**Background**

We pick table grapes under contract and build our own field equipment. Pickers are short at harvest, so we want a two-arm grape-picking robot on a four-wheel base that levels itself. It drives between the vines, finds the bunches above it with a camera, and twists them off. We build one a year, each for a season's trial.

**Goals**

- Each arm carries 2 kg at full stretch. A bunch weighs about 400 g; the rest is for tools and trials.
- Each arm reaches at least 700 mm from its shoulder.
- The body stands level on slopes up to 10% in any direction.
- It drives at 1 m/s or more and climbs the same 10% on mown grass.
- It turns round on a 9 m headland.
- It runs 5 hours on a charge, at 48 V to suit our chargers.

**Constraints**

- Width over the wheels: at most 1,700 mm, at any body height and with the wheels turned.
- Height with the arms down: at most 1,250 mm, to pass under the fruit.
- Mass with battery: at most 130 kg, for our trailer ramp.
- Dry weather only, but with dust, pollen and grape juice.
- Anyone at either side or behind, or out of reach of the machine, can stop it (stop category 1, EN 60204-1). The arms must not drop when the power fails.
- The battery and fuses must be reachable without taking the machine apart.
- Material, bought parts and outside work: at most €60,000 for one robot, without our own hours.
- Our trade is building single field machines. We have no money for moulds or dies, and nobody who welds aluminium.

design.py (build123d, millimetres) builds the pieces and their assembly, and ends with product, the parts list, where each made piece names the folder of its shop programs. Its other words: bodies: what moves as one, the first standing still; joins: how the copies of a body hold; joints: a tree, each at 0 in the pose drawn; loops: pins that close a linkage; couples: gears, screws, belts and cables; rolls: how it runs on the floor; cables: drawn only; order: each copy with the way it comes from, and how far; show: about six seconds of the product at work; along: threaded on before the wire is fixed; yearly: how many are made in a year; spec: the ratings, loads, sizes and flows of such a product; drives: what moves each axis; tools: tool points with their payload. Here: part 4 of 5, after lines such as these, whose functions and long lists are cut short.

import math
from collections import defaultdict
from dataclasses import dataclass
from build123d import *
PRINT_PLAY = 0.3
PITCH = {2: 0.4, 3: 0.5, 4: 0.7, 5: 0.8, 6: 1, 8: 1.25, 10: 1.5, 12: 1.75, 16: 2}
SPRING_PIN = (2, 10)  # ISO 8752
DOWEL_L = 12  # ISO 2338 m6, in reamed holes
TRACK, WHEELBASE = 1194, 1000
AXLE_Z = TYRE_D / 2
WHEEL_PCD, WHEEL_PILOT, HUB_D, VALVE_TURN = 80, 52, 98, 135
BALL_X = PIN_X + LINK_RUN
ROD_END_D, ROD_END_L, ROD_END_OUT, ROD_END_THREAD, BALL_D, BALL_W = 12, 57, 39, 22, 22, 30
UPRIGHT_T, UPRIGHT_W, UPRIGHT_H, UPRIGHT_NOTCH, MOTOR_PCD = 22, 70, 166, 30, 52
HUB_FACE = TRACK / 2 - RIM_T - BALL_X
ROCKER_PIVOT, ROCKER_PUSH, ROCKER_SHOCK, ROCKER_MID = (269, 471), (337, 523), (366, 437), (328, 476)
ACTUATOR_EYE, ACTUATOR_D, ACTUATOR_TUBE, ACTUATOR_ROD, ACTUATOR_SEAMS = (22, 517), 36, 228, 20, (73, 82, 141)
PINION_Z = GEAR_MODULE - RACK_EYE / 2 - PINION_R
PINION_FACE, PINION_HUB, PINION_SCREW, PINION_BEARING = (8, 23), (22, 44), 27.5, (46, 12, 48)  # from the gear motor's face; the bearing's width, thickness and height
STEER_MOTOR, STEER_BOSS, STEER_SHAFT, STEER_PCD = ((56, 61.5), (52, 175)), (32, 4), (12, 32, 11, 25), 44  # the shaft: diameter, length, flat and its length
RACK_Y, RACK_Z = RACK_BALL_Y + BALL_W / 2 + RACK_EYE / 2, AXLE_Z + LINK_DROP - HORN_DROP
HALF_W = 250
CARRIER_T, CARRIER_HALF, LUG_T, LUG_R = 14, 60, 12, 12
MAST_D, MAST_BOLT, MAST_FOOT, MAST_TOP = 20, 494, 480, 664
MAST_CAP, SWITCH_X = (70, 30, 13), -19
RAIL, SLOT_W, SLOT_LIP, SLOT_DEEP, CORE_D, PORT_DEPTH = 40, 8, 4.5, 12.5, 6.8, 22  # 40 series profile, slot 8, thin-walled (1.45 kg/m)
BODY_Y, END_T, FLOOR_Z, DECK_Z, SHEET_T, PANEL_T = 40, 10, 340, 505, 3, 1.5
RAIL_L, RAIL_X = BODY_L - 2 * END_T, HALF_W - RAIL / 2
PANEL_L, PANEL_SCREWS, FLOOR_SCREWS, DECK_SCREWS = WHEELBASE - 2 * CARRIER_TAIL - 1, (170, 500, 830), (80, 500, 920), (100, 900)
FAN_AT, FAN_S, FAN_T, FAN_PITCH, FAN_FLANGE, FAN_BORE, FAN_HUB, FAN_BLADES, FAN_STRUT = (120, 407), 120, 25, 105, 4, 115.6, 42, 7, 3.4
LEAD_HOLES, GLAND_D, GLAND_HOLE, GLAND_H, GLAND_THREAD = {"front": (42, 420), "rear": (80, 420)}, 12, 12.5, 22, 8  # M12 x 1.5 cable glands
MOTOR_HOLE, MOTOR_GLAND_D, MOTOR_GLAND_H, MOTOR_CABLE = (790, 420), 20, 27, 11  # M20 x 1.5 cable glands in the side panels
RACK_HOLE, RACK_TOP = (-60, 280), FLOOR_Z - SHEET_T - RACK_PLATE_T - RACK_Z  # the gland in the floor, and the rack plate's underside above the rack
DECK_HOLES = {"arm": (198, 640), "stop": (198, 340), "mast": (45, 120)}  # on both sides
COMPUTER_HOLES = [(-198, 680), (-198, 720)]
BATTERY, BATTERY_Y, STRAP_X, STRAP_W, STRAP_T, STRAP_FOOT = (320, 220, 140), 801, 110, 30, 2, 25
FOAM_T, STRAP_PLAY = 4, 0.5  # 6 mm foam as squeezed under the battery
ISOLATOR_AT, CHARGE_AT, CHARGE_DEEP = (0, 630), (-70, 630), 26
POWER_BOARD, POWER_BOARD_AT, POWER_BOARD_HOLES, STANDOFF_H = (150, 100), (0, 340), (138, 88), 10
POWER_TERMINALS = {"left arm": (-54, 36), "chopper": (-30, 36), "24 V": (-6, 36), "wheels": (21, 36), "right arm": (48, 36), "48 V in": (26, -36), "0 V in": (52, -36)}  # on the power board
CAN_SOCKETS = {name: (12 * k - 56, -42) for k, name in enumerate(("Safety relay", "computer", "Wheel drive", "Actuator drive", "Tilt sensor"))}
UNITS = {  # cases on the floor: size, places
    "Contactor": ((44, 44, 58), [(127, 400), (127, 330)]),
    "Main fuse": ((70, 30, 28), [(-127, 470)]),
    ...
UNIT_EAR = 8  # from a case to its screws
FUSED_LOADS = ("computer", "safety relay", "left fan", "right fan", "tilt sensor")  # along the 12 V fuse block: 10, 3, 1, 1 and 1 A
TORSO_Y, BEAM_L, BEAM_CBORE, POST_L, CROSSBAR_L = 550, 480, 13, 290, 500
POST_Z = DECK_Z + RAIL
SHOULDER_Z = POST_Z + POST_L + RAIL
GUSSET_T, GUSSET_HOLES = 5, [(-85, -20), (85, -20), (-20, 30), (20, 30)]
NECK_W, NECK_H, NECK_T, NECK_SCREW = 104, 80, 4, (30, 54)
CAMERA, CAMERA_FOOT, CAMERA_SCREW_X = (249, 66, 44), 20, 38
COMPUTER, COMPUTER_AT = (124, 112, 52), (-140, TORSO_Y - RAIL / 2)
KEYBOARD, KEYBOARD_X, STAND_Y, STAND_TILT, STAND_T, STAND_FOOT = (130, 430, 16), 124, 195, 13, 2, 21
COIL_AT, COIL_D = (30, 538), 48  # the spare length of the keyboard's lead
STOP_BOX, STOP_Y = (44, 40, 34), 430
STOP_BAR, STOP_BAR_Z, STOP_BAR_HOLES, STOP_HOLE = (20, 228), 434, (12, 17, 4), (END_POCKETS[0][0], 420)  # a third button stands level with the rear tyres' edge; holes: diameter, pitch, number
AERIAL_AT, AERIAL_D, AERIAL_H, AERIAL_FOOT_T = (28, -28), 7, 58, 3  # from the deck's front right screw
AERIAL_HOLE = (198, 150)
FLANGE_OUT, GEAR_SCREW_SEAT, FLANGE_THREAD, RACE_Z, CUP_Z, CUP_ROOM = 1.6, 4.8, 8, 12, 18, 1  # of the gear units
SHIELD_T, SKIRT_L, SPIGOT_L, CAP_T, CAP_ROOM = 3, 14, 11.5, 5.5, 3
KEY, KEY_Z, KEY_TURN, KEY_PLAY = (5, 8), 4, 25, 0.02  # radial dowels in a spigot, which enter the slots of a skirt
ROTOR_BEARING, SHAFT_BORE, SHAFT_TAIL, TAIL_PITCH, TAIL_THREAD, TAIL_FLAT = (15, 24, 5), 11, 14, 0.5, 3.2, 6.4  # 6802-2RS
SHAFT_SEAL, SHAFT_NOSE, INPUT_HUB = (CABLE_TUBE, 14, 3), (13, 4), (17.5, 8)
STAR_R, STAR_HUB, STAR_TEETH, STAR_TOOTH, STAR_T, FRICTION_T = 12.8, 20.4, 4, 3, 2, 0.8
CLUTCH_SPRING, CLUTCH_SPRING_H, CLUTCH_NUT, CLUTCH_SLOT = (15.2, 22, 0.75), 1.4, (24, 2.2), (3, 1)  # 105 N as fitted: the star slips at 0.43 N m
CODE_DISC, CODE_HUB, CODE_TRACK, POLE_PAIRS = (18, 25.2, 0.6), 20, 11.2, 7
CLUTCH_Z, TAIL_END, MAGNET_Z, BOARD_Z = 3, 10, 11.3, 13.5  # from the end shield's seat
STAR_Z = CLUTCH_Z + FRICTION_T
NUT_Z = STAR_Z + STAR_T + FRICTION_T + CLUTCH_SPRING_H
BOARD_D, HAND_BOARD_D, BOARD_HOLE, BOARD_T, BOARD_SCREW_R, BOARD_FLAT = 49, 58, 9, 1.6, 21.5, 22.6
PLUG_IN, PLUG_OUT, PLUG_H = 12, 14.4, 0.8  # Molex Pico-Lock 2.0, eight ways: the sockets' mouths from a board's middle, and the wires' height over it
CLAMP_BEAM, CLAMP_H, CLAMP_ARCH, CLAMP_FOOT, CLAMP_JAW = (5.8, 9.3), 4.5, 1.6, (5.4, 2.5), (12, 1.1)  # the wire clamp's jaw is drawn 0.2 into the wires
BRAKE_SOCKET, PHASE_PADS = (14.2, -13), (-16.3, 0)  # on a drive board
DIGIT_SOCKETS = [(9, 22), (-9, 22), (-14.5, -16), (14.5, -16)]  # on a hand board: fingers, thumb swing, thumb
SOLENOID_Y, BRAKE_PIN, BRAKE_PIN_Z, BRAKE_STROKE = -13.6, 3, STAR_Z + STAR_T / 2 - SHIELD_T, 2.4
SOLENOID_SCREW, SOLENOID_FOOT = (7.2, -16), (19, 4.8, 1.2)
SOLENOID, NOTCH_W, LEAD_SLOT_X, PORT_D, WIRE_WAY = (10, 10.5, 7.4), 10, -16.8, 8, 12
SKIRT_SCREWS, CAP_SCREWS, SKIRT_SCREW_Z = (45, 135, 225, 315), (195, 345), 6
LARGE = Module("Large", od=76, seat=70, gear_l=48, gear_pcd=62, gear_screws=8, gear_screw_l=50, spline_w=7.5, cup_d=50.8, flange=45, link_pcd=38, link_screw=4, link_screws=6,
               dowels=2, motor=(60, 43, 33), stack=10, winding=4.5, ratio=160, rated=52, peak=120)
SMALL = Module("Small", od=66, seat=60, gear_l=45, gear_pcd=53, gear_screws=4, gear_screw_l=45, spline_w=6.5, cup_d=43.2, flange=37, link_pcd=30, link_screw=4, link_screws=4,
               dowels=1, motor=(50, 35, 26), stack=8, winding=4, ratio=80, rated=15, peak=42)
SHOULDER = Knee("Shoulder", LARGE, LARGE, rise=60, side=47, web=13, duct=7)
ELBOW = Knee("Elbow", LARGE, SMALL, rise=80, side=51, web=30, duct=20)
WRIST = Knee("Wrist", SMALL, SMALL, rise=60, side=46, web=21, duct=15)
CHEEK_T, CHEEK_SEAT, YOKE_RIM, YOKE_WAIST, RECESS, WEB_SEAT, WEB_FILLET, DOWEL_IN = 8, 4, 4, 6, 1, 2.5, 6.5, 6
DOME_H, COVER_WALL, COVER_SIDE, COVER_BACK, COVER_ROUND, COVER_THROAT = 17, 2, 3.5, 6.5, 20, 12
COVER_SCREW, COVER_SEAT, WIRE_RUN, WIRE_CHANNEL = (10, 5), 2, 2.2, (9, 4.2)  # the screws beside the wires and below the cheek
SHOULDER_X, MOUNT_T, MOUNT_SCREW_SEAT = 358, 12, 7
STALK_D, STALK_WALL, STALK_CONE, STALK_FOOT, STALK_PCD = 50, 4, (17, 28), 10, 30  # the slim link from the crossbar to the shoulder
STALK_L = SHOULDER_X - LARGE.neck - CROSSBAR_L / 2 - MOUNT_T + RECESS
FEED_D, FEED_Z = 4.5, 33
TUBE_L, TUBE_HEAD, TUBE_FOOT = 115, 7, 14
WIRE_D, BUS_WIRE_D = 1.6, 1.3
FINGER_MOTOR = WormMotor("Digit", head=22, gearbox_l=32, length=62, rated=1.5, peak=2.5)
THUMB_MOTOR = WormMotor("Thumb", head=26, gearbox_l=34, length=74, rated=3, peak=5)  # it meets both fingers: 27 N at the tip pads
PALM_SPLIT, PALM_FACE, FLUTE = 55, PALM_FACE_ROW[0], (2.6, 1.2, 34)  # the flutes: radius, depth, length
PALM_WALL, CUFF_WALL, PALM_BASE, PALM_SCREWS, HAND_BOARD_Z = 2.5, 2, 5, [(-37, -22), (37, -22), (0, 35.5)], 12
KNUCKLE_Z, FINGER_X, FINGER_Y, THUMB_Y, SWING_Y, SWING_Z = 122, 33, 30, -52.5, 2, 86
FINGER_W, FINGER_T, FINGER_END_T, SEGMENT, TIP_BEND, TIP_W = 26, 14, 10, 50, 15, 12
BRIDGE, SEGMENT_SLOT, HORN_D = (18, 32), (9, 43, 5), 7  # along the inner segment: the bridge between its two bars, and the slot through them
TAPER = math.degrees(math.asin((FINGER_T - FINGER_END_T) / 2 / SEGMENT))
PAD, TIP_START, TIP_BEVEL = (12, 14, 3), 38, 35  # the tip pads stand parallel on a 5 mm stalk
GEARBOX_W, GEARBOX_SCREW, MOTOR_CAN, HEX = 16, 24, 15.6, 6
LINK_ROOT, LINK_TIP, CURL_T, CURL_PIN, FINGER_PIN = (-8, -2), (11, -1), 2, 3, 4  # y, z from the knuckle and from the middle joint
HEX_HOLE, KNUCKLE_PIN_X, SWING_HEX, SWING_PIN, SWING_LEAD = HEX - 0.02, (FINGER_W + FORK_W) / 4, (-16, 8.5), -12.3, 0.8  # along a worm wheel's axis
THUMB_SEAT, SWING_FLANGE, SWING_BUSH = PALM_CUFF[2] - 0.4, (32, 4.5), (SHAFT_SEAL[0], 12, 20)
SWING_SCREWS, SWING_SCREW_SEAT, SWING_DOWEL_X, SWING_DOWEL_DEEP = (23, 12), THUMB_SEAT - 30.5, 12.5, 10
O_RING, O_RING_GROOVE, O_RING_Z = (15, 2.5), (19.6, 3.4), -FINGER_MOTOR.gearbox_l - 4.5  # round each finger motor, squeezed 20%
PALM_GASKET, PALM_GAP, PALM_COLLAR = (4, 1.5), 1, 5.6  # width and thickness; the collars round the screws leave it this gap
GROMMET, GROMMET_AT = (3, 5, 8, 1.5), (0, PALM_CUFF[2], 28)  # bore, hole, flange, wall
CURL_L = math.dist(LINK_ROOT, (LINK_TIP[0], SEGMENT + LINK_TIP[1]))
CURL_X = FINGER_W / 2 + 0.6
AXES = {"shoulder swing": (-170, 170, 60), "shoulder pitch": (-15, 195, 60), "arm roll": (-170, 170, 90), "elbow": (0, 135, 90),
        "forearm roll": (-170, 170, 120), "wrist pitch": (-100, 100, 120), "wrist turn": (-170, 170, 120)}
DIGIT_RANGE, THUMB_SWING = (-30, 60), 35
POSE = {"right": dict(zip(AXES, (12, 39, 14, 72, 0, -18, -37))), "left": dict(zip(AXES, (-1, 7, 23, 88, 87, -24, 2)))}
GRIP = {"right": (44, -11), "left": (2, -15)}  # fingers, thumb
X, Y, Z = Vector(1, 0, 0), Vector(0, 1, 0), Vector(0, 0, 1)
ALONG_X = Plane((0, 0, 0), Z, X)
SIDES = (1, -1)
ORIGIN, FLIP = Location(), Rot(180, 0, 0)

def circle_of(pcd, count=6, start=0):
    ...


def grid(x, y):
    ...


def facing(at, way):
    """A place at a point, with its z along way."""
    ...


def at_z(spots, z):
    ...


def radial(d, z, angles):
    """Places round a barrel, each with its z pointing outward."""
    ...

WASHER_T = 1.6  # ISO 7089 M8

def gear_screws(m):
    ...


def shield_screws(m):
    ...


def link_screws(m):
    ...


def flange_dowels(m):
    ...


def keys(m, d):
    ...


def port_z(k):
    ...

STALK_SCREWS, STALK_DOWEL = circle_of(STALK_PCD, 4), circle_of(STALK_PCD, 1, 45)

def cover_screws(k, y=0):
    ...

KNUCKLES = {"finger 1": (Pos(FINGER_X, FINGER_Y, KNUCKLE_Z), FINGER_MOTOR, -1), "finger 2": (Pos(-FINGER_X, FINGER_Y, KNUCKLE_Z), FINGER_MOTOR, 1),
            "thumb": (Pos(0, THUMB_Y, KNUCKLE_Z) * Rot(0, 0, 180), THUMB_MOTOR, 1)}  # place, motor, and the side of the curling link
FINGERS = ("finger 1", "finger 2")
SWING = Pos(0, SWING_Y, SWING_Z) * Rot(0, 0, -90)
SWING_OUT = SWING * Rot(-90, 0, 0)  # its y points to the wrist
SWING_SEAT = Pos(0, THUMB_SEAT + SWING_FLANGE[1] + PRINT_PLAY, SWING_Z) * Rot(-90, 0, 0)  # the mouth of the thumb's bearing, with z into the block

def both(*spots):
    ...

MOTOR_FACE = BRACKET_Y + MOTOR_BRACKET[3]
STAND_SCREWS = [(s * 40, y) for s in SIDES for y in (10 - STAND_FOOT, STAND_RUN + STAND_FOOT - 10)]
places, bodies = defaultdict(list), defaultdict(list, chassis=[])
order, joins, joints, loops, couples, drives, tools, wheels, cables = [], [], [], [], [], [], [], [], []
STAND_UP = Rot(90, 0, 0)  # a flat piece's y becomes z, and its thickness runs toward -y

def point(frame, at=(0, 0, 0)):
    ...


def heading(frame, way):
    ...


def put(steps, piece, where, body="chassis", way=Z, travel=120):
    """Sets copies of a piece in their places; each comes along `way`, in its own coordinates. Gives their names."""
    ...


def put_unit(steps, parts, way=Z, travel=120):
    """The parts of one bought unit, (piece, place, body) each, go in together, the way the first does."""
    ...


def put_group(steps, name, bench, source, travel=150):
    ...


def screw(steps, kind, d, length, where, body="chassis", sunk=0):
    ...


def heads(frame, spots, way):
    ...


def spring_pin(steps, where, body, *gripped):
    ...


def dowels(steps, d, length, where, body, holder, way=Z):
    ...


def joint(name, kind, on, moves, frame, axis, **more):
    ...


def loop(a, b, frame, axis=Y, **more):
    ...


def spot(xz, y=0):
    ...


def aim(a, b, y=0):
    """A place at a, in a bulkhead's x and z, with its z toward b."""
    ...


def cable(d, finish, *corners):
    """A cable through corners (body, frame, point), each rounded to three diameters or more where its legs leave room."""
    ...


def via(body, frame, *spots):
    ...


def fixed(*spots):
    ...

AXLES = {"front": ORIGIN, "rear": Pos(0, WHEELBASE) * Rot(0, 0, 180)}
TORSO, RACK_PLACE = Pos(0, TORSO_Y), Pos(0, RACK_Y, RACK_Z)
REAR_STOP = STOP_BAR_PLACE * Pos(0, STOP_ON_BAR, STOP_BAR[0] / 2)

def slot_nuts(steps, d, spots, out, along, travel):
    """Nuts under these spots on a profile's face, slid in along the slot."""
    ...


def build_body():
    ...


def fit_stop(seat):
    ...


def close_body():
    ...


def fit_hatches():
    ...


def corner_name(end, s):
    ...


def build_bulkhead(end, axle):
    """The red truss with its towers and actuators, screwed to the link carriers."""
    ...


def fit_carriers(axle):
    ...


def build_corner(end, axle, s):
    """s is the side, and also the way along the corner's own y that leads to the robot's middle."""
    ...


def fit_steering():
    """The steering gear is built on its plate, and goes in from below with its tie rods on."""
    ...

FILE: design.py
def build_torso():
    bench, top, back = [], SHOULDER_Z + RAIL, TORSO_Y + RAIL
    gussets = [Pos(0, back, POST_Z) * Rot(0, 0, 180) * STAND_UP, Pos(0, back, SHOULDER_Z - RAIL) * Rot(-90, 0, 0)]
    on_beam, on_post = ([point(g, (*h, 0)) for g in gussets for h in holes] for holes in (GUSSET_HOLES[:2], GUSSET_HOLES[2:]))
    ears = [(COMPUTER_AT[0] + s * (COMPUTER[0] / 2 + UNIT_EAR), COMPUTER_AT[1]) for s in SIDES]
    along_x = Plane.YZ.location
    put(bench, "Base beam", TORSO * Pos(0, 0, DECK_Z + RAIL / 2) * along_x)
    slot_nuts(bench, 8, on_beam[:2], Y, X, BEAM_L)
    slot_nuts(bench, 5, at_z(ears, POST_Z), Z, -X, BEAM_L)
    put(bench, "Computer", Pos(*COMPUTER_AT, POST_Z))
    screw(bench, "Button screw", 5, 12, heads(ORIGIN, at_z(ears, POST_Z + 3), Z))
    put(bench, "Post", TORSO * Pos(0, 0, POST_Z))
    screw(bench, "Cap screw", 8, 45, heads(TORSO, at_z(grid(RAIL, RAIL), DECK_Z + 13), -Z))
    slot_nuts(bench, 8, on_post, Y, Z, POST_L)
    put(bench, "Crossbar", TORSO * Pos(0, 0, SHOULDER_Z) * along_x, way=Y)
    slot_nuts(bench, 8, on_beam[2:], Y, X, CROSSBAR_L)
    put(bench, "Neck", TORSO * Pos(0, 0, top))
    put(bench, "Cap screw M8x100", heads(TORSO, at_z(grid(RAIL, RAIL), top + NECK_T), Z), travel=200)
    screw(bench, "Button screw", 4, 8, heads(TORSO, [(x, -NECK_H / 2, top + z) for x, z in both(NECK_SCREW)], -Y))
    put(bench, "Gusset", gussets)
    screw(bench, "Button screw", 8, 16, [g * Pos(*h, GUSSET_T) for g in gussets for h in GUSSET_HOLES])
    put(bench, "Camera", TORSO * Pos(0, 0, top + NECK_H))
    screw(bench, "Hexagon bolt", 6, 12, heads(TORSO, [(s * CAMERA_SCREW_X, 0, top + NECK_H - NECK_T) for s in SIDES], -Z))
    put_group(order, "torso", bench, [0, 0, 1])
    put(order, "Washer", heads(TORSO, at_z(grid(2 * RAIL_X, RAIL), POST_Z), Z))
    screw(order, "Cap screw", 8, 55, heads(TORSO, at_z(grid(2 * RAIL_X, RAIL), POST_Z + WASHER_T), Z))
    stand = Pos(KEYBOARD_X, STAND_Y, DECK_Z)
    put(order, "Keyboard stand", stand)
    screw(order, "Button screw", 3, 6, heads(stand, at_z(STAND_SCREWS, STAND_T), Z))
    put(order, "Keyboard", stand * Rot(STAND_TILT, 0, 0) * Pos(0, KEYBOARD[1] / 2 + 8, STAND_T), travel=60)
    joins.append(["Keyboard-1", "Keyboard stand-1", "glue"])  # hook-and-loop tape
    put(order, "Mast cap", Pos(0, 0, MAST_TOP))
    screw(order, "Button screw", 5, 12, Pos(0, 0, MAST_TOP + 3))
    put(order, "Run switch", Pos(SWITCH_X, 0, MAST_TOP + 3), way=-Z, travel=40)
    put(order, "Switch nut", Pos(SWITCH_X, 0, MAST_TOP + 3))


def build_module(name, m, housing_piece, case, out, case_body, out_body):
    """One joint, built on the bench. `case` places what is fast to the housing, `out` what turns with the flange. Gives its steps and its housing."""
    bench, spindle, gear, clutch, tube, rotor_body = [], [], [], [], [], f"{name} rotor"
    sized = lambda piece: f"{m.name} {piece}"
    at = lambda frame, z: frame * Pos(0, 0, z)
    bearing = lambda z: [("Rotor bearing outer", at(case, z), case_body), ("Rotor bearing inner", at(case, z), rotor_body)]
    back = at(case, m.z_shield)

    # Motor: both bearings are pressed while either end of the shaft can be backed up
    housing = put(bench, housing_piece, case, case_body)
    front = put_unit(bench, bearing(m.z_wall + 1))
    stator = put(bench, sized("stator"), at(case, m.z_stack), case_body)
    shaft = put(spindle, sized("rotor shaft"), case, rotor_body)
    rear = put_unit(spindle, bearing(m.z_shield - 3))
    rotor = put(spindle, sized("rotor"), at(case, m.z_stack), rotor_body, -Z)
    put_group(bench, rotor_body, spindle, heading(case, Z))
    put(bench, sized("end shield"), back, case_body)
    screw(bench, "Cap screw", 2, 8, heads(back, at_z(shield_screws(m), SHIELD_T), Z), case_body, SKIRT_L)

    # Gear unit: its wave generator comes loose and goes on the shaft; the dowel is pressed beforehand, with an anvil in the open cup behind the flange
    _, flange = put_unit(gear, [(sized("gear case"), case, case_body), (sized("gear output"), out, out_body)], -Z)
    dowels(gear, m.link_screw, DOWEL_L, heads(out, at_z(flange_dowels(m), DOWEL_IN), -Z), out_body, flange)
    generator = put(bench, sized("wave generator"), at(case, m.z_spline), rotor_body, -Z)
    put_group(bench, f"{name} gear unit", gear, heading(case, -Z))
    screw(bench, "Cap screw", 3, m.gear_screw_l, heads(case, at_z(gear_screws(m), GEAR_SCREW_SEAT), -Z), case_body)

    # Brake and encoders
    put(bench, "Friction washer", at(back, CLUTCH_Z), rotor_body)
    put(bench, "Brake disc", at(back, STAR_Z), rotor_body)
    put(bench, "Friction washer", at(back, STAR_Z + STAR_T), rotor_body)
    put(bench, "Clutch spring", at(back, NUT_Z - CLUTCH_SPRING_H), rotor_body)
    nut = put(clutch, "Clutch nut", at(back, NUT_Z), rotor_body)
    code_disc = put(clutch, "Motor encoder ring", at(back, NUT_Z + CLUTCH_NUT[1]), rotor_body)
    put_group(bench, f"{name} clutch nut", clutch, heading(case, Z))
    sleeve = put(tube, sized("cable sleeve"), out, out_body)
    magnet = put(tube, "Output encoder ring", at(out, m.z_shield + MAGNET_Z), out_body)
    put_group(bench, f"{name} sleeve", tube, heading(case, Z))
    brake = at(back, SHIELD_T)
    solenoid, pin = put_unit(bench, [("Brake solenoid", brake, case_body), ("Brake pin", brake, f"{name} brake")])
    screw(bench, "Cap screw", 2, 4, heads(brake, at_z(both(SOLENOID_SCREW), SOLENOID_FOOT[2]), Z), case_body, SKIRT_L)
    # The coil holds the pin back and its spring holds it in; nothing rubs or catches
    joint(f"{name} brake", "slide", case_body, f"{name} brake", brake * Pos(0, SOLENOID_Y - 4, BRAKE_PIN_Z), Y, range=[0, BRAKE_STROKE], holds_by=[solenoid, pin])
    put(bench, "Drive board", at(case, m.z_board), case_body)
    put(bench, "Wire clamp", at(case, m.z_board + BOARD_T), case_body)  # over the bus wires, which are threaded through the sleeve first
    screw(bench, "Cap screw", 2, 8, heads(case, at_z(both((BOARD_SCREW_R, 0)), m.z_board + BOARD_T + CLAMP_FOOT[1]), Z), case_body)

    joins.extend([[a, b, "press"] for a, b in ((front[0], housing), (front[1], shaft), (rear[1], shaft), (sleeve, flange))])
    joins.extend([[a, b, "glue"] for a, b in ((stator, housing), (rotor, shaft), (generator, shaft), (code_disc, nut), (magnet, sleeve))])
    cable(WIRE_D, "blue plastic", *via(case_body, case, (-m.motor[1] / 2 - 1.3, 0, m.z_shield - 3.5), *at_z([PHASE_PADS], m.z_shield - 1), *at_z([PHASE_PADS], m.z_board)))  # three leads, drawn as one
    (x, y), rise = BRAKE_SOCKET, (0, -BOARD_FLAT - 0.8)
    cable(1, "white plastic", *via(case_body, back, (*rise, SHIELD_T + SOLENOID[2]), *at_z([rise, (x / 2, -BOARD_FLAT), (x, y - 6), (x, y - 2.7)], BOARD_Z + BOARD_T + 1.5)))
    joint(rotor_body, "hinge", case_body, rotor_body, at(case, m.z_stack), Z)
    couples.append({"follows": rotor_body, "drive": name, "ratio": m.ratio, "between": [generator, flange], "unit": True})
    drives.append({"joint": name, "by": [stator, rotor], "rated": m.rated, "peak": m.peak, "speed": AXES[name.split(" ", 1)[1]][2], "brake": True})
    return bench, housing


# The bus: two flat cables of four 0.5 mm2 cores, one on the other; one has three cores for 48 V and CAN high, the other three for 0 V and CAN low.
# Their crimped contacts pass the bores, and then click into the keyed, latched housing
BUS = [(s * (BUS_WIRE_D + 0.1) / 2, f"{colour} plastic") for s, colour in zip(SIDES, ("red", "black"))]  # their braided chafe sleeve is left off


def over_board(body, frame, z_board, row):
    """From a board's centre plug, under the wire clamp and down into the hole."""
    y, z = row + BUS_WIRE_D / 2, z_board + BOARD_T + PLUG_H
    return via(body, frame, (4 * row, -PLUG_IN, z), (row, y, z), (row, y, z_board - 9))


def into_neck(body, case, knee, row):
    """From a board's outer plug, over its edge and through the port of a bending joint's housing."""
    top, edge = knee.module.z_board + BOARD_T + PLUG_H, BOARD_D / 2 + 3.8
    return via(body, case, (4 * row, PLUG_OUT, top), (row, edge, top), (row, edge, port_z(knee) + 1.5))


def spigot_dowels(steps, m, seat, body, holder):
    dowels(steps, *KEY, [seat * p for p in keys(m, m.room)], body, holder)


def build_arm(side, s):
    pose, names = POSE[side], {axis: f"{side} {axis}" for axis in AXES}
    links = ["chassis", *[f"{side} {link}" for link in ("shoulder yoke", "shoulder", "upper arm", "elbow unit", "wrist yoke", "wrist", "hand")]]

    def axis_joint(axis, k, frame, way):
        low, high, _ = AXES[axis]
        joint(names[axis], "hinge", links[k], links[k + 1], frame * Pos(0, 0, RACE_Z), way, range=[low - pose[axis], high - pose[axis]])

    def skirt_screws(m, seat, body):
        screw(order, "Button screw", 4, 8, [seat * p for p in radial(m.od, SKIRT_SCREW_Z, SKIRT_SCREWS)], body)

    def fit_cap(m, case, body):
        put(order, f"{m.name} cap", case * Pos(0, 0, m.length) * FLIP, body, -Z, 2 * SKIRT_L)  # once the bus is plugged in
        screw(order, "Button screw", 4, 8, [case * p for p in radial(m.od, m.length - SKIRT_SCREW_Z, CAP_SCREWS)], body)

    def swing(axis, m):
        """The first module lies fore and aft, and hangs by its neck on the link from the crossbar. Gives its case, and the frame on its flange."""
        case = Plane((s * SHOULDER_X, TORSO_Y - SHOULDER.side, SHOULDER_Z), Z * -s, Y).location
        seat = case * Pos(0, m.neck, SHOULDER.side) * Rot(-90, 0, 0)
        link, flange = seat * Rot(0, 0, 90 - 90 * s), case * FLIP * Rot(0, 0, 180 + s * pose[axis])
        mount = link * Pos(0, 0, STALK_L - RECESS)
        plate = put(order, "Shoulder mount", mount, way=-Z)
        dowels(order, 4, DOWEL_L, heads(mount, at_z(STALK_DOWEL, RECESS + DOWEL_IN), -Z), "chassis", plate)
        screw(order, "Button screw", 8, 20, heads(mount, at_z(grid(RAIL, RAIL), MOUNT_SCREW_SEAT), -Z))
        put(order, "Shoulder link", link, way=-Z)
        screw(order, "Cap screw", 6, 20, heads(link, at_z(STALK_SCREWS, STALK_L - STALK_FOOT), -Z), sunk=STALK_L)
        bench, housing = build_module(names[axis], m, "Shoulder housing", case, flange * FLIP, links[0], links[1])
        couples[-1]["ratio"] *= s
        spigot_dowels(bench, m, seat, links[0], housing)
        put_group(order, names[axis], bench, heading(seat, -Z))
        skirt_screws(m, seat, links[0])
        fit_cap(m, case, links[0])
        axis_joint(axis, 0, case, Z * -s)
        for row, colour in BUS:
            level = m.neck + SPIGOT_L - 3
            cable(BUS_WIRE_D, colour, *into_neck(links[0], case, SHOULDER, row),
                  *via(links[0], case, (row, level, port_z(SHOULDER) + 1.5), (row, level, SHOULDER.side), (row, m.neck + SKIRT_L + 2, SHOULDER.side)))
        feeds[side] = [point(link, at) for at in ((0, 0, SKIRT_L + 2), (0, 0, FEED_Z), (STALK_D / 2 + 2, 0, FEED_Z), (70, 0, FEED_Z))]
        return case, flange

    def roll(axis, k, m, seat, home, sense):
        """A module in line with the limb, on the spigot at `seat`. Gives its case, and the frame on its flange."""
        face = seat * Pos(0, 0, m.length)
        flange = face * Rot(0, 0, home + sense * pose[axis])
        case = face * FLIP
        put_group(order, names[axis], build_module(names[axis], m, f"{m.name} roll housing", case, flange * FLIP, links[k], links[k + 1])[0], heading(seat, Z))
        couples[-1]["ratio"] *= sense
        skirt_screws(m, seat, links[k])
        axis_joint(axis, k, case, Z * -sense)
        return case, flange

    def bend(axis, k, knee, before, flange, home, sense):
        """A yoke on `flange` and the module across it, wired from the module `before`. Gives the seat on its neck."""
        m, n, pivot = knee.module, knee.after, flange * Pos(0, 0, knee.rise)
        bent = pivot * Rot(0, home + sense * pose[axis], 0)
        case, out = (frame * Pos(0, knee.side) * STAND_UP for frame in (bent, pivot))
        put(order, f"{knee.name} yoke", flange, links[k])
        screw(order, "Cap screw", m.link_screw, 10, heads(flange, at_z(link_screws(m), WEB_SEAT), Z), links[k], knee.web)
        bench, housing = build_module(names[axis], m, f"{knee.name} housing", case, out, links[k + 1], links[k])
        couples[-1]["ratio"] *= -sense
        seat = bent * Pos(0, 0, m.neck)
        spigot_dowels(bench, n, seat, links[k + 1], housing)
        put_group(order, names[axis], bench, heading(case, Z))
        screw(order, "Cap screw", m.link_screw, 10, heads(out, at_z(link_screws(m), -CHEEK_SEAT), -Z), links[k])
        fit_cap(m, case, links[k + 1])
        put(order, f"{knee.name} cover", flange, links[k], Y, knee.side + DOME_H)
        if knee is ELBOW:  # it hangs beside the body, so its cover comes down along the upper arm
            order[-1] = {"put": order[-1]["put"], "path": [heading(flange, Y * 40), heading(flange, Z * -knee.rise)]}
        screw(order, "Cap screw", 3, 10, heads(flange, cover_screws(knee, COVER_SEAT), Y), links[k])
        axis_joint(axis, k, case, Z * -sense)
        run, beyond = knee.side + CHEEK_T + WIRE_RUN, m.neck + n.length - n.z_board - BOARD_T - PLUG_H
        for row, colour in BUS:
            cable(BUS_WIRE_D, colour, *over_board(links[k - 1], before, m.z_board, row),
                  *via(links[k], flange, (row, 0, -4), (row, 0, knee.duct), (row, run, knee.duct), (row, run, knee.rise), (row, knee.side - 10, knee.rise)),
                  *over_board(links[k + 1], case, m.z_board, row)[::-1])
            cable(BUS_WIRE_D, colour, *into_neck(links[k + 1], case, knee, row), *via(links[k + 1], case, (row, beyond, port_z(knee) + 1.5), (4 * row, beyond, knee.side + PLUG_OUT)))
        return seat

    case, flange = swing("shoulder swing", LARGE)
    seat = bend("shoulder pitch", 1, SHOULDER, case, flange, -90 * s, s)
    case, flange = roll("arm roll", 2, LARGE, seat, 90 + 90 * s, -s)

    tube, body, head_steps, foot_steps = flange * Pos(0, 0, TUBE_HEAD), links[3], [], []
    end = tube * Pos(0, 0, TUBE_L) * FLIP
    spigot_dowels(head_steps, LARGE, tube, body, put(head_steps, "Tube head", tube, body))
    put_group(order, f"{side} tube head", head_steps, heading(tube, Z))
    screw(order, "Cap screw", 4, 12, heads(tube, at_z(link_screws(LARGE), -1), Z), body)
    put(order, "Upper arm tube", tube, body)
    foot = put(foot_steps, "Tube foot", end, body)
    spigot_dowels(foot_steps, LARGE, end, body, foot)
    dowels(foot_steps, LARGE.link_screw, DOWEL_L, heads(end, at_z(flange_dowels(LARGE), DOWEL_IN - TUBE_FOOT), -Z), body, foot)
    put_group(order, f"{side} tube foot", foot_steps, heading(tube, Z))
    for seat in (tube, end):
        skirt_screws(LARGE, seat, body)

    seat = bend("elbow", 3, ELBOW, case, tube * Pos(0, 0, TUBE_L + TUBE_FOOT), 0, -1)
    case, flange = roll("forearm roll", 4, SMALL, seat, 0, 1)
    seat = bend("wrist pitch", 5, WRIST, case, flange, 0, -1)
    case, flange = roll("wrist turn", 6, SMALL, seat, 90, 1)
    build_hand(side, flange, links[7])
    for row, colour in BUS:
        cable(BUS_WIRE_D, colour, *over_board(links[6], case, SMALL.z_board, row), *over_board(links[7], flange, HAND_BOARD_Z, row)[::-1])


def curl(angle):
    """How far the link turns the outer segment when the inner one has closed by this angle."""
    root = Vector(*LINK_ROOT).rotate(Axis.Z, -angle) - Vector(0, SEGMENT)
    arm = math.hypot(*LINK_TIP)
    opening = math.acos((arm ** 2 + root.length ** 2 - CURL_L ** 2) / (2 * arm * root.length))
    return math.degrees(math.atan2(root.Y, root.X) + opening - math.atan2(LINK_TIP[1], LINK_TIP[0]))


def digit_motor(steps, name, m, frame, case_body, out_body, way, low, high):
    motor = put_unit(steps, [(f"{m.name} motor", frame[0], case_body), (f"{m.name} worm wheel", frame[1], out_body)], way)
    screw(steps, "Cap screw", 3, 8, frame[0] * facing((0, m.head / 2 + 3, -GEARBOX_SCREW), Y), case_body)
    joint(name, "hinge", case_body, out_body, frame[0], X, range=[low, high])
    drives.append({"joint": name, "by": motor, "rated": m.rated, "peak": m.peak, "speed": 90, "brake": True})


def cross_pin(frame, x):
    """The place of a pin across a worm wheel's shaft."""
    return frame * facing((x, SPRING_PIN[1] / 2, 0), Y)


def build_digit(steps, name, knuckle, motor, side, angle, holder, holder_body):
    inner, outer, link = f"{name} inner", f"{name} outer", f"{name} link"
    first = knuckle * Rot(angle, 0, 0)
    second = first * Pos(0, 0, SEGMENT) * Rot(curl(angle), 0, 0)
    digit_motor(steps, name, motor, (knuckle, first), holder_body, inner, Z, DIGIT_RANGE[0] - angle, DIGIT_RANGE[1] - angle)
    segment = put(steps, "Inner segment", first, inner)
    shaft = put(steps, "Knuckle shaft", first * ALONG_X.location, inner, Z * -side, 32)
    spring_pin(steps, cross_pin(first, KNUCKLE_PIN_X), inner, shaft, segment)
    tip = put(steps, "Outer segment", second, outer)
    pin = put(steps, "Finger pin", first * facing((0, 0, SEGMENT), X * -side), inner, travel=32)
    on_bridge = first * Rot(-TAPER, 0, 0) * Pos(0, -FINGER_T / 2, BRIDGE[0])
    on_tip = second * Rot(TIP_BEND, 0, 0) * Pos(0, -FINGER_END_T / 2, TIP_START) * Rot(-TIP_BEVEL, 0, 0)
    for place, body, under in ((on_bridge, inner, segment), (on_tip, outer, tip)):
        joins.append([put(steps, "Finger pad", place * STAND_UP, body, travel=10), under, "glue"])
    joins.extend([[shaft, segment, "press"], [pin, segment, "press"]])
    joint(f"{name} curl", "hinge", inner, outer, second, X)
    root, end = knuckle * Pos(side * CURL_X, *LINK_ROOT), second * Pos(side * CURL_X, *LINK_TIP)
    put(steps, "Curling link", Plane(root.position, end.position - root.position, heading(knuckle, X * side)).location, link, X, 70)
    rivets = [put(steps, "Link rivet", root * facing(X * (side * 8), X * side), holder_body, travel=9),
              put(steps, "Link rivet", end * facing(X * (side * (CURL_T + PRINT_PLAY)), X * side), outer, travel=9)]
    for step in steps[-2:]:  # brought in from the back of the hand, then pressed home with pliers
        step["path"] = [[v * step["travel"] for v in step.pop("from")], heading(knuckle, Y * 4 * step.pop("travel"))]
    joins.extend([[rivets[0], holder, "press"], [rivets[1], tip, "press"]])
    joint(link, "hinge", holder_body, link, root * Pos(side * CURL_T / 2), X)
    loop(link, outer, end * Pos(side * CURL_T / 2), X)

def build_hand(side, wrist, hand):
    shell = put(order, "Palm shell", wrist, hand)
    screw(order, "Cap screw", SMALL.link_screw, 12, heads(wrist, at_z(link_screws(SMALL), PALM_BASE), Z), hand)
    put(order, "Grommet", wrist * facing(GROMMET_AT, -Y), hand, travel=20)
    top = HAND_BOARD_Z + BOARD_T
    put(order, "Hand board", wrist * Pos(0, 0, HAND_BOARD_Z), hand)
    put(order, "Wire clamp", wrist * Pos(0, 0, top), hand)
    put(order, "Tapping screw 2.2x9.5", heads(wrist, at_z(both((BOARD_SCREW_R, 0)), top + CLAMP_FOOT[1]), Z), hand)
    joins.append([put(order, "Palm gasket", wrist * Pos(0, 0, PALM_SPLIT - PALM_GAP), hand), shell, "glue"])
    bench, thumb, base, swing, seal_l = [], [], f"{side} thumb base", wrist * SWING_OUT, SHAFT_SEAL[2] + PRINT_PLAY
    knuckles = put(bench, "Knuckle block", wrist, hand)
    put(bench, "O-ring", [wrist * KNUCKLES[digit][0] * Pos(0, 0, O_RING_Z) for digit in FINGERS], hand, -Z)
    joins.append([put(bench, "Swing bush", wrist * SWING_SEAT * Pos(0, 0, seal_l), hand, -Z), knuckles, "press"])
    joins.append([put(bench, "Shaft seal", wrist * SWING_SEAT * Pos(0, 0, seal_l) * FLIP, hand), knuckles, "press"])
    digit_motor(bench, f"{side} thumb swing", FINGER_MOTOR, (wrist * SWING, swing), hand, base, -Z, -THUMB_SWING, THUMB_SWING)
    shaft = put(thumb, "Swing shaft", swing * ALONG_X.location, base)
    dowels(thumb, 3, DOWEL_L, heads(wrist, [(s * SWING_DOWEL_X, THUMB_SEAT + SWING_FLANGE[1], SWING_Z) for s in SIDES], -Y), base, shaft)
    carrier = put(thumb, "Thumb carrier", wrist, base, -Y)
    screw(thumb, "Cap screw", 3, 35, heads(wrist, [(x, SWING_SCREW_SEAT, SWING_Z + z) for x, z in grid(*SWING_SCREWS)], -Y), base)
    build_digit(thumb, f"{side} thumb", wrist * KNUCKLES["thumb"][0], *KNUCKLES["thumb"][1:], GRIP[side][1], carrier, base)
    put_group(bench, f"{side} thumb", thumb, heading(wrist, -Y), 80)
    spring_pin(bench, cross_pin(swing, SWING_PIN), base, shaft)  # keeps the thumb in the block
    put_group(order, f"{side} knuckles", bench, heading(wrist, Z))
    put(order, "Tapping screw 2.9x13", heads(wrist, at_z(PALM_SCREWS, PALM_SPLIT + 5), Z), hand)
    for digit in FINGERS:
        build_digit(order, f"{side} {digit}", wrist * KNUCKLES[digit][0], *KNUCKLES[digit][1:], GRIP[side][0], knuckles, hand)
    tools.append({"on": knuckles, "at": point(wrist, (0, -10, KNUCKLE_Z + 45)), "payload_kg": 2})
    tail = KNUCKLE_Z - FINGER_MOTOR.length
    for s, socket in zip(SIDES, DIGIT_SOCKETS):
        cable(2, "grey plastic", *via(hand, wrist, (*socket, top), (*socket, top + 10), (s * FINGER_X, FINGER_Y, tail - 8), (s * FINGER_X, FINGER_Y, tail)))
    cable(2, "grey plastic", *via(hand, wrist, (*DIGIT_SOCKETS[2], top), (*DIGIT_SOCKETS[2], top + 14), (-5.5, SWING_Y - 5.5, top + 17)))
    (_, y, z), tail = GROMMET_AT, KNUCKLE_Z - THUMB_MOTOR.length
    cable(GROMMET[0], "black plastic", *via(hand, wrist, (*DIGIT_SOCKETS[3], top), (*DIGIT_SOCKETS[3], z), (0, y + 11, z), (0, y - 6, z), (0, THUMB_Y - 3, z - 12)),
          *via(base, wrist, (0, THUMB_Y - 19, z + 4), (0, THUMB_Y, tail - 7), (0, THUMB_Y, tail)))  # the loop gives slack for the swing


feeds = {}
build_body()
for axle_frame in AXLES.values():
    fit_carriers(axle_frame)
close_body()
for axle_end, axle_frame in AXLES.items():
    build_bulkhead(axle_end, axle_frame)
for axle_end, axle_frame in AXLES.items():
    for corner_side in SIDES:
        build_corner(axle_end, axle_frame, corner_side)
fit_steering()
fit_stop(REAR_STOP)
build_torso()
build_arm("right", 1)
build_arm("left", -1)
fit_hatches()


# ---------------------------------------------------------------- wiring of the body

def lead(d, colour, *spots):
    cable(d, f"{colour} plastic", *fixed(*spots))


def terminal(name, x, y, k=0):
    """A terminal on top of one of the cases on the floor."""
    size, spots = UNITS[name]
    return spots[k][0] + x, spots[k][1] + y, FLOOR_Z + size[2]


def board_terminal(name, pole=0):
    x, y = {**POWER_TERMINALS, **CAN_SOCKETS}[name]
    return POWER_BOARD_AT[0] + x + pole, POWER_BOARD_AT[1] + y, FLOOR_Z + STANDOFF_H + BOARD_T


def fused(load):
    """An outlet of the 12 V fuse block."""
    return terminal("Fuse block", 16 * (FUSED_LOADS.index(load) - 2), -18 if load.endswith("fan") else 18)


def over(start, z, *spots):
    """Straight up or down to a height, level through these (x, y), and straight on to the last point."""
    return [start, *[(*s[:2], z) for s in (start, *spots)], spots[-1]]


def up_through_deck(start, z, *spots):
    return [*over(start, z, *spots[:-1], (*spots[-1], DECK_Z - GLAND_THREAD)), (*spots[-1], DECK_Z + GLAND_H)]


def wire_supply():
    front, z = BATTERY_Y - BATTERY[1] / 2 - 12, FLOOR_Z + FOAM_T + BATTERY[2] - 40
    poles = [(ISOLATOR_AT[0] + s * 5, ISOLATOR_AT[1], DECK_Z - 45) for s in SIDES]
    fuse, minus = terminal("Main fuse", -25, 0), board_terminal("0 V in")
    lead(7, "red", *at_z([(-40, front), (-40, front - 40), (fuse[0], 560), fuse[:2]], z), fuse)
    lead(7, "red", *over(terminal("Main fuse", 25, 0), 404, poles[1]))
    lead(7, "red", *over(poles[0], 434, (5, 560), terminal("Contactor", -12, 8)))
    lead(7, "red", *over(terminal("Contactor", 12, 8), 424, terminal("Contactor", 12, 8, 1)))
    lead(7, "red", *over(terminal("Contactor", -12, 8, 1), 424, (40, 360), board_terminal("48 V in")))
    lead(7, "black", *at_z([(40, front), (40, 600), (85, 520), (85, 350), minus[:2]], z), minus)
    for s in SIDES:  # across the second contactor
        lead(5, "red", *over(terminal("Contactor", s * 17, 14, 1), 444, terminal("Precharge relay", s * 14, 8)))
    lead(5, "red", *over(terminal("Contactor", -16, 2), 418, (-70, 400), terminal("Branch fuse", 0, 7, 1)))
    lead(3, "red", *over(terminal("Branch fuse", 0, -7, 1), 408, terminal("Converter 12 V", -20, 32)))
    lead(5, "red", *over(terminal("Main fuse", 25, -8), 404, (-182, 445), terminal("Branch fuse", 0, 7)))
    inlet = [(CHARGE_AT[0] + s * 4, CHARGE_AT[1], DECK_Z - CHARGE_DEEP) for s in SIDES]
    lead(3, "red", *over(terminal("Branch fuse", 0, -7), 430, (-170, 560), inlet[1]))
    lead(3, "black", *at_z([(36, front), (36, front - 22), inlet[0][:2]], z + 5), inlet[0])
    lead(6, "grey", *over(board_terminal("chopper"), 426, (-70, 220), terminal("Brake chopper", 40, 26)))
    lead(7, "grey", *over(terminal("Converter 12 V", -30, -5), 398, terminal("Fuse block", 36, 0)))
    for side, s in zip(POSE, SIDES):
        start, (x, z), y = fused(f"{side} fan"), FAN_AT, BODY_Y + END_T + FAN_T - FAN_FLANGE / 2
        lead(3, "black", start, *at_z([start[:2], (s * 20, y), (s * (x - FAN_S / 2), y)], z - 14))
    lead(3, "black", *over(board_terminal("0 V in", 4), 388, terminal("Converter 12 V", -28, 30)))
    lead(6, "grey", *over(board_terminal("24 V"), 398, terminal("Converter 24 V", 20, 52)))
    lead(6, "grey", *over(terminal("Converter 24 V", 20, -52), 402, terminal("Actuator drive", -52, 0)))
    lead(9, "grey", *over(board_terminal("wheels"), 404, terminal("Wheel drive", 12, 47)))
    lead(4, "yellow", *over(board_terminal("Wheel drive"), 388, (-64, 330), terminal("Wheel drive", -62, -40)))
    lead(4, "yellow", *over(board_terminal("Actuator drive"), 390, (60, 270), terminal("Actuator drive", -18, 34)))
    lead(4, "yellow", *over(board_terminal("Safety relay"), 402, terminal("Safety relay", 28, -25)))
    lead(4, "yellow", *over(board_terminal("Tilt sensor"), 394, (8, 330), terminal("Tilt sensor", -8, 0)))
    lead(3, "black", *over(fused("tilt sensor"), 396, (80, 290), (80, 520), terminal("Tilt sensor", 8, 0)))


def wire_stop_circuit():
    lead(4, "grey", *over(fused("safety relay"), 414, terminal("Safety relay", 25, -38)))
    lead(3, "grey", *over(terminal("Precharge relay", 6, -10), 412, (165, 400), terminal("Contactor", 0, -14, 1)))
    for k, s in enumerate(SIDES):
        lead(3, "grey", *over(terminal("Safety relay", 28, 20 * k), 464, terminal("Precharge relay", -6, -10) if k else terminal("Contactor", 0, -14)))
        (x, y), z = both(DECK_HOLES["stop"])[k], DECK_Z + 20
        lead(4, "black", *up_through_deck(terminal("Safety relay", s * 12, 36), 472, (x, y)), (x, y, z + 25), (s * RAIL_X, y + 35, z), (s * RAIL_X, STOP_Y - STOP_BOX[0] / 2, z))
        (x, y), z = both(DECK_HOLES["mast"])[k], MAST_TOP - 5
        in_cap = [(28, 0), (12, 11.7), (-8, 11.7), (SWITCH_X, 4)] if s > 0 else [(SWITCH_X - 6.5, 0)]
        lead(3, "white", *up_through_deck(terminal("Safety relay", s * 8, -38), 480, (x, y)), (x, y, DECK_Z + 60), (s * 72, 14, z - 24), *at_z([(s * 52, 0), *in_cap], z))
    x, _, z = point(AXLES["rear"] * spot(STOP_HOLE))
    aisle, inner, side = RAIL + 16 - HALF_W, WHEELBASE - BODY_Y - END_T - 22, point(REAR_STOP, (0, -STOP_BOX[0] / 2, 20))
    lead(4, "black", terminal("Safety relay", -24, 36), *at_z([terminal("Safety relay", -24, 36)[:2], (aisle, 480), (aisle, inner - 20), (aisle + 20, inner), (x - 50, inner)], z + 22), (x, inner, z),
         (x, WHEELBASE - BODY_Y - GLAND_THREAD, z), (x, WHEELBASE + 40, z), (0, side[1] - 30, side[2]), side)
    (x, y), base = AERIAL_HOLE, (RAIL_X + AERIAL_AT[0], DECK_SCREWS[0] + AERIAL_AT[1] + AERIAL_D, DECK_Z + 9)
    lead(3, "black", *up_through_deck(terminal("Safety relay", -24, -38), 476, (x, y)), (x, y, DECK_Z + 44), (base[0], base[1] + 30, base[2]), base)  # the aerial's coax


def wire_torso():
    back, z = COMPUTER_AT[1] + COMPUTER[1] / 2, POST_Z + 20
    for k, (d, colour, start) in enumerate(((6, "black", fused("computer")), (4, "yellow", board_terminal("computer")))):
        x, y = COMPUTER_HOLES[k]
        lead(d, colour, *up_through_deck(start, 458 + 6 * k, (x + 14, 490), (x + 14, y - 25), (x, y)), (x, y, z), (COMPUTER_AT[0] + 25 * k, back + 50, z), (COMPUTER_AT[0] + 25 * k, back, z))
    behind = TORSO_Y + RAIL + 22
    for k, (reach, drop) in enumerate(((-185, 790), (-125, 800))):  # the camera's supply and its USB lead
        plug, socket = (-20 + 14 * k, TORSO_Y + CAMERA[1] / 2, SHOULDER_Z + RAIL + NECK_H + CAMERA_FOOT + 14), (COMPUTER_AT[0] - 45 + 90 * k, back, z + 18)
        lead(4.5, "black", plug, (plug[0], behind + 20, plug[2]), (reach, behind, SHOULDER_Z), (reach, behind, drop), (socket[0] + 40, behind + 10, 690), (socket[0], back + 40, socket[2]), socket)
    outlet = point(Pos(KEYBOARD_X, STAND_Y, DECK_Z) * Rot(STAND_TILT, 0, 0), (-KEYBOARD[0] / 2, 60, STAND_T + KEYBOARD[2] / 2))
    coil = [(COIL_AT[0] + x, outlet[1] + 1.2 * k, COIL_AT[1] + up) for k, (x, up) in enumerate(circle_of(COIL_D, 8) * 3)][1:-1]
    front = COMPUTER_AT[1] - COMPUTER[1] / 2
    lead(3.5, "black", outlet, *coil, (0, 330, DECK_Z + 7), (COMPUTER_AT[0] + 45, front - 70, DECK_Z + 12), *at_z([(COMPUTER_AT[0] + 40, front - 25), (COMPUTER_AT[0] + 40, front)], z))
    for side, s in zip(POSE, SIDES):
        x, y = s * DECK_HOLES["arm"][0], DECK_HOLES["arm"][1]
        lead(FEED_D, "black", *feeds[side], (s * 310, TORSO_Y + 20, 740), (s * 310, TORSO_Y + 45, 650), (s * 270, y - 20, 590), (x, y, DECK_Z + 70), *up_through_deck(board_terminal(f"{side} arm"), 452, (x, 495), (x, y))[::-1])


def wire_corners():
    can, length = STEER_MOTOR[1]
    tail = RACK_Y + MOTOR_FACE + length - 22
    lead(5, "black", *over(terminal("Actuator drive", -34, 34), 396, (-70, 190), (*RACK_HOLE, FLOOR_Z - GLAND_THREAD)), *at_z([RACK_HOLE, (RACK_HOLE[0], tail), (-can / 2, tail)], RACK_Z + PINION_Z))
    for end, axle in AXLES.items():
        for s in SIDES:
            name, x, z, y = corner_name(end, s), s * LEAD_HOLES[end][0], LEAD_HOLES[end][1], BODY_Y - 14
            gland = point(axle, (x, BODY_Y + END_T + GLAND_H + 12, z))
            start = terminal("Actuator drive", math.copysign(50, gland[0]), -15 if end == "front" else 18)
            aisle = math.copysign(HALF_W - RAIL - 5, gland[0])  # beside the battery
            inside = [start, (*start[:2], z)] if end == "front" else [start, *at_z([start[:2], (aisle, start[1]), (aisle, gland[1] - 40), (0.99 * aisle, gland[1])], z - 12)]
            foot = axle * Rot(0, 0, 90 - 90 * s) * aim(ACTUATOR_EYE, ROCKER_PUSH)
            cable(4, "black plastic", *fixed(*inside, gland), *via("chassis", axle, (x, BODY_Y + END_T + GLAND_H - 1, z), (x, BODY_Y + 1, z)),
                  *via("chassis", axle, (x, y - 3, z), (x, y + 9, z + 22), (s * 60, y + 9, 480)),
                  *via(f"{name} actuator", foot, (0, s * (y + 9), 40), (0, s * (ACTUATOR_D + 3) / 2, 40)))
    for s in SIDES:
        (y, z), start = MOTOR_HOLE, terminal("Wheel drive", s * 62, 20)
        cable(MOTOR_CABLE, "black rubber", *fixed(start, (*start[:2], z), (s * 185, 560, z), (s * 185, y - 46, z), (s * 186, y, z), (s * (HALF_W + MOTOR_GLAND_H + 3), y, z), (s * 325, y, z), (s * 400, y + 80, 340)),
              *via(f"{corner_name('rear', -s)} upright", ORIGIN, (s * 422, WHEELBASE - 55, 262), (s * 440, WHEELBASE, AXLE_Z), (s * (BALL_X - UPRIGHT_T / 2), WHEELBASE, AXLE_Z)))


wire_supply()
wire_stop_circuit()
wire_torso()
wire_corners()


def made(material, finish, *names, **more):
    return {name: {"folder": name.lower().replace(" ", "_"), "material": material, "finish": finish, **more} for name in names}


def bought(label, material, finish, grams, threads=()):
    """`grams` by piece; `threads` belong to the first."""
    unit = {name: {"bought": label, "material": material, "finish": finish, "grams": mass} for name, mass in grams.items()}
    if threads:
        unit[next(iter(grams))]["threads"] = list(threads)
    return unit


def thread(d, start, way, length, male=False, pitch=None):
    return {"male": male, "d": d, "pitch": pitch or PITCH[d], "from": list(start), "to": list(Vector(start) + way * length)}


def sized(*names):
    return [f"{m.name} {name}" for name in names for m in (LARGE, SMALL)]


def kneed(*names):
    return [f"{k.name} {name}" for name in names for k in (SHOULDER, ELBOW, WRIST)]


ALU, SHEET, STRONG, PROFILE = "aluminium 6061-T6", "aluminium 5052-H32", "aluminium 7075-T6", "aluminium 6063-T6"
BLACK, RED, GOLD, GREY = "#18181a anodised aluminium", "#d8342a paint", "#d9b273 anodised aluminium", "#47474b anodised aluminium"
STANDARDS = {"Cap screw": "ISO4762", "Button screw": "ISO7380", "Hexagon bolt": "ISO4017", "Set screw": "ISO4026", "Tapping screw": "TAPPING", "Lock nut": "ISO7040", "Thin nut": "ISO4035", "Dowel": "ISO2338"}
WHEEL, STEER_GEAR = "turf wheel 15 x 6.00-6, tubeless pneumatic tyre on a steel rim", "planetary gear motor 56 mm, 24 V, 30 rpm, 10 N m, encoder"
WHEEL_MOTOR = "geared wheel motor 48 V 350 W, planetary 30 to 1, 35 N m, with encoder and spring brake"
ACTUATOR, STOP = "electric linear actuator 24 V, 3000 N, 3 mm/s, stroke 100, with position sensor", "emergency stop station, 40 mm head, twist release, 2 NC"
SHOCK, DIGIT = "air shock absorber 216 x 63, gas spring with oil damper", "worm gear motor 12 V {} W, {} N m, 15 rpm, IP65, with encoder, hexagon bore 6"
GEAR_UNIT = "strain wave reducer unit, size {}, {} to 1, {} N m, sealed, with crossed roller output bearing, hollow input 15 with a flat"
FAN = "axial fan 120 x 120 x 25, 12 V 3.6 W, 135 m3/h, with inlet ring"

pieces = {
    **made(ALU, RED, "Cross member", "Centre plate", "Rocker plate"),
    **made(ALU, "#9a3038 anodised aluminium", "Strut", "Brace"),
    **made(ALU, GOLD, "Upper link", "Lower link", "Upright"),
    **made(ALU, GREY, "Tower plate", "Link carrier", "Opposite link carrier", "Upper arm tube", "Inner segment", *sized("cable sleeve")),
    **made(ALU, BLACK, "End plate", "Front end plate", "Mast", "Steering arm", "Right steering arm", "Left steering arm", "Tie rod", "Front tie rod", "Toe bar", "Stop bar", "Front hub",
           "Tower bar", "Rack plate", "Motor bracket",
           "Shoulder mount", "Shoulder link", "Tube head", "Tube foot", *kneed("housing"), *sized("roll housing", "cap")),
    **made(ALU, "aluminium", "Shock clevis", "Gusset", "Bearing spacer", *sized("end shield")),
    **made(STRONG, BLACK, "Swing shaft", *kneed("yoke")),
    **made(PROFILE, "aluminium", "Rail", "Base beam", "Post", "Crossbar"),
    **made(PROFILE, BLACK, "Neck"),
    **made(SHEET, "black paint", "Floor", "Deck", "Side panel", "Hatch", "Fuse hatch", "Keyboard stand"),
    **made(SHEET, "aluminium", "Battery strap", "Battery stop"),
    **made("alloy steel 42CrMo4", "blackened steel", "Stub axle"),
    **made("steel C45", "blackened steel", "Rack bar"),
    **made("acetal (POM)", "black plastic", "Rack guide", "Pinion bearing"),
    **{name: piece for m in (LARGE, SMALL) for name, piece in made("alloy steel 42CrMo4", "blackened steel", f"{m.name} rotor shaft",
                                                                   threads=[thread(SHAFT_TAIL, (0, 0, m.z_shield + TAIL_END), -Z, TAIL_THREAD, True, TAIL_PITCH)]).items()},
    **made(STRONG, "black paint", "Clutch nut", threads=[thread(SHAFT_TAIL, (0, 0, 0), Z, CLUTCH_NUT[1] + CODE_DISC[2], pitch=TAIL_PITCH)]),
    **made("phosphor bronze", "bronze", "Friction washer"),
    **made("stainless steel 303", "stainless steel", "Pivot sleeve", "Knuckle shaft"),
    **made("stainless steel 304", "stainless steel", "Brake disc", "Curling link", "Motor encoder ring"),
    **made("phenolic laminate", "#6b4a2b plastic", "Wire clamp"),
    **made("PA12", "black plastic", "Palm shell", *kneed("cover")),
    **made("PA12", "#48484a plastic", "Outer segment"),
    **made("PA12", "#67614b plastic", "Knuckle block", "Thumb carrier"),
    **made("PA12", "#f0c53a plastic", "Mast cap"),
    **made("FR4", "green", "Drive board", "Hand board", "Power board"),
    **{name: {"bought": f"{STANDARDS[kind]} {size}"} for name in places for kind, _, size in [name.rpartition(" ")] if kind in STANDARDS},
    **{f"{kind} bearing {part}": {"bought": f"BEARING {size}"} for kind, size in (("Rotor", 6802), ("Wheel", 6004)) for part in ("inner", "outer")},
    **bought("frameless torque motor 60 x 10, bore 33, 14 poles, 48 V, 0.5 N m", "laminated steel and copper", "copper", {"Large stator": 140, "Large rotor": 54}),
    **bought("frameless torque motor 50 x 8, bore 26, 14 poles, 48 V, 0.25 N m", "laminated steel and copper", "copper", {"Small stator": 85, "Small rotor": 33}),
    **bought(GEAR_UNIT.format(20, 160, 52), "alloy steel", "blackened steel", {"Large gear output": 170, "Large gear case": 360, "Large wave generator": 90},
             [thread(LARGE.link_screw, spot, Z, FLANGE_THREAD) for spot in at_z(link_screws(LARGE), 0)]),
    **bought(GEAR_UNIT.format(17, 80, 22), "alloy steel", "blackened steel", {"Small gear output": 110, "Small gear case": 230, "Small wave generator": 50},
             [thread(SMALL.link_screw, spot, Z, FLANGE_THREAD) for spot in at_z(link_screws(SMALL), 0)]),
    **bought("shaft seal G 10 x 14 x 3", "rubber NBR", "black rubber", {"Shaft seal": 0.5}),
    **bought("pin brake solenoid 48 V 1 W, spring-applied", "steel and copper", "zinc steel", {"Brake solenoid": 5, "Brake pin": 0.5}),
    "Clutch spring": {"bought": "nested wave spring washer 15 x 22, three turns of 0.25, 105 N", "material": "spring steel", "finish": "bright steel", "grams": 1.2, "flexible": True},
    **bought("ring magnet 15 x 9 x 1.6, magnetised across", "neodymium", "nickel", {"Output encoder ring": 1.4}),
    **bought(DIGIT.format(6, 1.5), "steel", "steel", {"Digit motor": 62, "Digit worm wheel": 13}, [thread(3, (0, FINGER_MOTOR.head / 2, -GEARBOX_SCREW), -Y, 7)]),
    **bought(DIGIT.format(12, 3), "steel", "steel", {"Thumb motor": 92, "Thumb worm wheel": 21}, [thread(3, (0, THUMB_MOTOR.head / 2, -GEARBOX_SCREW), -Y, 7)]),
    **bought("plain bush 10 x 12 x 20, plastic", "acetal (POM)", "dark grey plastic", {"Swing bush": 1}),
    **bought("rubber grommet for a 5 mm hole, 5 x 3, 1.5 mm panel", "rubber EPDM", "black rubber", {"Grommet": 0.2}),
    "O-ring": {"bought": "ORING 15x2.5"},
    **bought("round head grooved pin ISO 8746 3 x 8", "stainless steel", "stainless steel", {"Link rivet": 0.6}),
    **bought("hinge pin 4 x 26, knurled at one end", "stainless steel", "stainless steel", {"Finger pin": 2.6}),
    **bought("slotted spring pin ISO 8752 2 x 10, heavy duty, 2.82 kN", "spring steel", "oiled spring steel", {"Spring pin": 0.15}),
    **made("rubber NBR", "black rubber", "Finger pad"),
    **made("foam", "black rubber", "Palm gasket", "Hatch gasket", "Fuse hatch gasket"),
    **bought(WHEEL, "rubber NR", "black rubber", {"Tyre": 2600}),
    **bought(WHEEL, "steel", "chrome", {"Rim": 1200}),
    **bought(WHEEL_MOTOR, "aluminium and steel", "black paint", {"Wheel motor": 2700},
             [thread(6, spot, Z, 14) for spot in at_z(circle_of(MOTOR_PCD, start=90), UPRIGHT_T / 2)]),
    **bought(WHEEL_MOTOR, "steel", "steel", {"Wheel motor flange": 900}, [thread(8, spot, -Z, 14) for spot in at_z(circle_of(WHEEL_PCD, 4), HUB_FACE)]),
    **bought(STEER_GEAR, "steel and zinc", "black paint", {"Steering motor": 1730}, [thread(5, spot, -Z, 10) for spot in at_z(circle_of(STEER_PCD, 4, 45), 0)]),
    **bought(STEER_GEAR, "steel C45", "steel", {"Steering shaft": 35}),
    **bought("spur pinion module 1.5, 18 teeth, 15 wide, hardened, hub 22, bore 12 with a flat", "steel C45", "blackened steel", {"Pinion": 96},
             [thread(4, (0, -PINION_HUB[0] / 2, PINION_SCREW), Y, 6)]),
    **bought(ACTUATOR, "aluminium and zinc", "#c9c7c5 paint", {"Actuator body": 720}),
    **bought(ACTUATOR, "stainless steel", "aluminium", {"Actuator rod": 280}),
    **bought(SHOCK, "aluminium", "black paint", {"Shock can": 200}),
    **bought(SHOCK, "aluminium", "#4a4240 anodised aluminium", {"Shock shaft": 110}),
    **bought("rod end M12, male, heat-treated, bore 8, high misalignment 28 deg, 19 kN", "alloy steel", "zinc steel", {"Rod end": 62, "Rod end ball": 34},
             [thread(ROD_END_D, (0, 0, ROD_END_L), -Z, 35, True)]),
    **bought("shoulder screw ISO 7379 10 x 120, M8", "alloy steel", "blackened steel", {"Link pin": 88}, [thread(8, (0, 0, -2 * CARRIER_HALF), -Z, 13, True)]),
    **bought("flanged plain bush 10 x 12 x 16, flange 18, plastic", "acetal (POM)", "dark grey plastic", {"Link bush": 1}),
    **bought("plain bush 12 x 14 x 4, plastic", "acetal (POM)", "dark grey plastic", {"Rocker bush": 0.3}),
    **bought("eye bolt DIN 444 M6 x 30", "steel", "blackened steel", {"Eye bolt": 12}, [thread(6, (0, 0, 30), -Z, 20, True)]),
    **bought("spacer sleeve 10 x 6.4 x 13", "aluminium", "aluminium", {"Short spacer": 1.6}),
    **bought("spacer sleeve 10 x 6.4 x 20", "aluminium", "aluminium", {"Long spacer": 2.5}),
    **bought("cable tie 4.8 x 160", "PA6", "black plastic", {"Cable tie": 1}),
    **bought("T-slot nut for profile, slot 8, M5", "mild steel", "zinc steel", {"Slot nut M5": 13}, [thread(5, (0, 0, 1.2), -Z, 7.6)]),
    **bought("T-slot nut for profile, slot 8, M8", "mild steel", "zinc steel", {"Slot nut M8": 12.6}, [thread(8, (0, 0, 1.2), -Z, 7.6)]),
    "Washer": {"bought": "ISO7089 M8"},
    "Cable gland": {"bought": f"GLAND M{GLAND_D}"},
    "Gland nut": {"bought": f"ISO4035 M{GLAND_D}x1.5"},
    **bought("cable gland M20 x 1.5, cable 7 to 13 mm, nylon, IP68", "PA6", "black plastic", {"Motor gland": 13}, [thread(MOTOR_GLAND_D, (0, 0, 0), -Z, GLAND_THREAD, True, 1.5)]),
    **bought("gland locknut M20 x 1.5", "PA6", "black plastic", {"Motor gland nut": 2}, [thread(MOTOR_GLAND_D, (0, 0, 0), Z, 6, pitch=1.5)]),
    **bought(FAN, "PBT", "#b0283c plastic", {"Fan frame": 105}),
    **bought(FAN, "PBT", "dark grey plastic", {"Fan rotor": 70}),
    **bought("wire finger guard for a 120 mm fan", "steel", "black paint", {"Fan guard": 28}),
    **bought("filter for a 120 mm fan, washable G3 mat in a frame with a snap-on lid", "ABS", "black plastic", {"Fan filter": 35}),
    **bought("filter mat G3, 280 x 80 x 5", "polyester felt", "black", {"Vent filter": 4}),
    **bought("blade fuse block 32 V with cover and return bar, five ways: 10, 3, 1, 1 and 1 A", "PBT", "black plastic", {"Fuse block": 90}),
    **bought("stub aerial 868 MHz, IP67, on a screw foot, with coaxial lead", "TPU and steel", "black plastic", {"Aerial": 25}),
    **bought("hexagon standoff M3 x 10, male and female", "brass", "nickel", {"Standoff": 2}, [thread(3, (0, 0, 0), -Z, 5, True), thread(3, (0, 0, STANDOFF_H), -Z, 8)]),
    **bought("LiFePO4 battery 48 V 30 Ah, 15 cells, with protection board, thermistor and handle", "cells in a plastic case", "#23406e plastic", {"Battery": 13000}),
    **bought("self-adhesive foam strip 30 x 6", "EPDM foam", "black rubber", {"Foam strip": 5}),
    **bought("battery isolator switch 48 V 100 A, M22 panel thread", "PA6", "red plastic", {"Isolator": 90}, [thread(22, (0, 0, 0), -Z, 16, True, 1.5)]),
    **bought("charge socket 58 V 10 A, keyed, with cap, M22 panel thread", "PA6", "black plastic", {"Charge socket": 25}, [thread(22, (0, 0, 0), -Z, 16, True, 1.5)]),
    **bought("panel nut M22 x 1.5", "PA6", "black plastic", {"Isolator nut": 3}, [thread(22, (0, 0, 0), Z, 5, pitch=1.5)]),
    **bought("panel nut M22 x 1.5", "PA6", "black plastic", {"Charge socket nut": 3}, [thread(22, (0, 0, 0), Z, 5, pitch=1.5)]),
    **bought("contactor 48 V 100 A, coil 12 V", "PBT", "black plastic", {"Contactor": 250}),
    **bought("fuse 60 A 58 V in its holder", "PBT", "black plastic", {"Main fuse": 70}),
    **bought("blade fuse 10 A 58 V in its holder", "PBT", "black plastic", {"Branch fuse": 20}),
    **bought("precharge relay 48 V with 22 ohm resistor and voltage sensing, coil 12 V", "aluminium", "aluminium", {"Precharge relay": 90}),
    **bought("brake chopper 56.5 V with 5 ohm resistor and thermal cut-out, 11 A peak", "aluminium", "aluminium", {"Brake chopper": 450}),
    **bought("inertial tilt sensor, two axes, 0.1 deg, 12 V, CAN", "aluminium", "black paint", {"Tilt sensor": 70}),
    **bought("two-channel safety relay 12 V with radio stop receiver, aerial socket, CAN and contacts delayed 1 s", "PC", "yellow plastic", {"Safety relay": 220}),
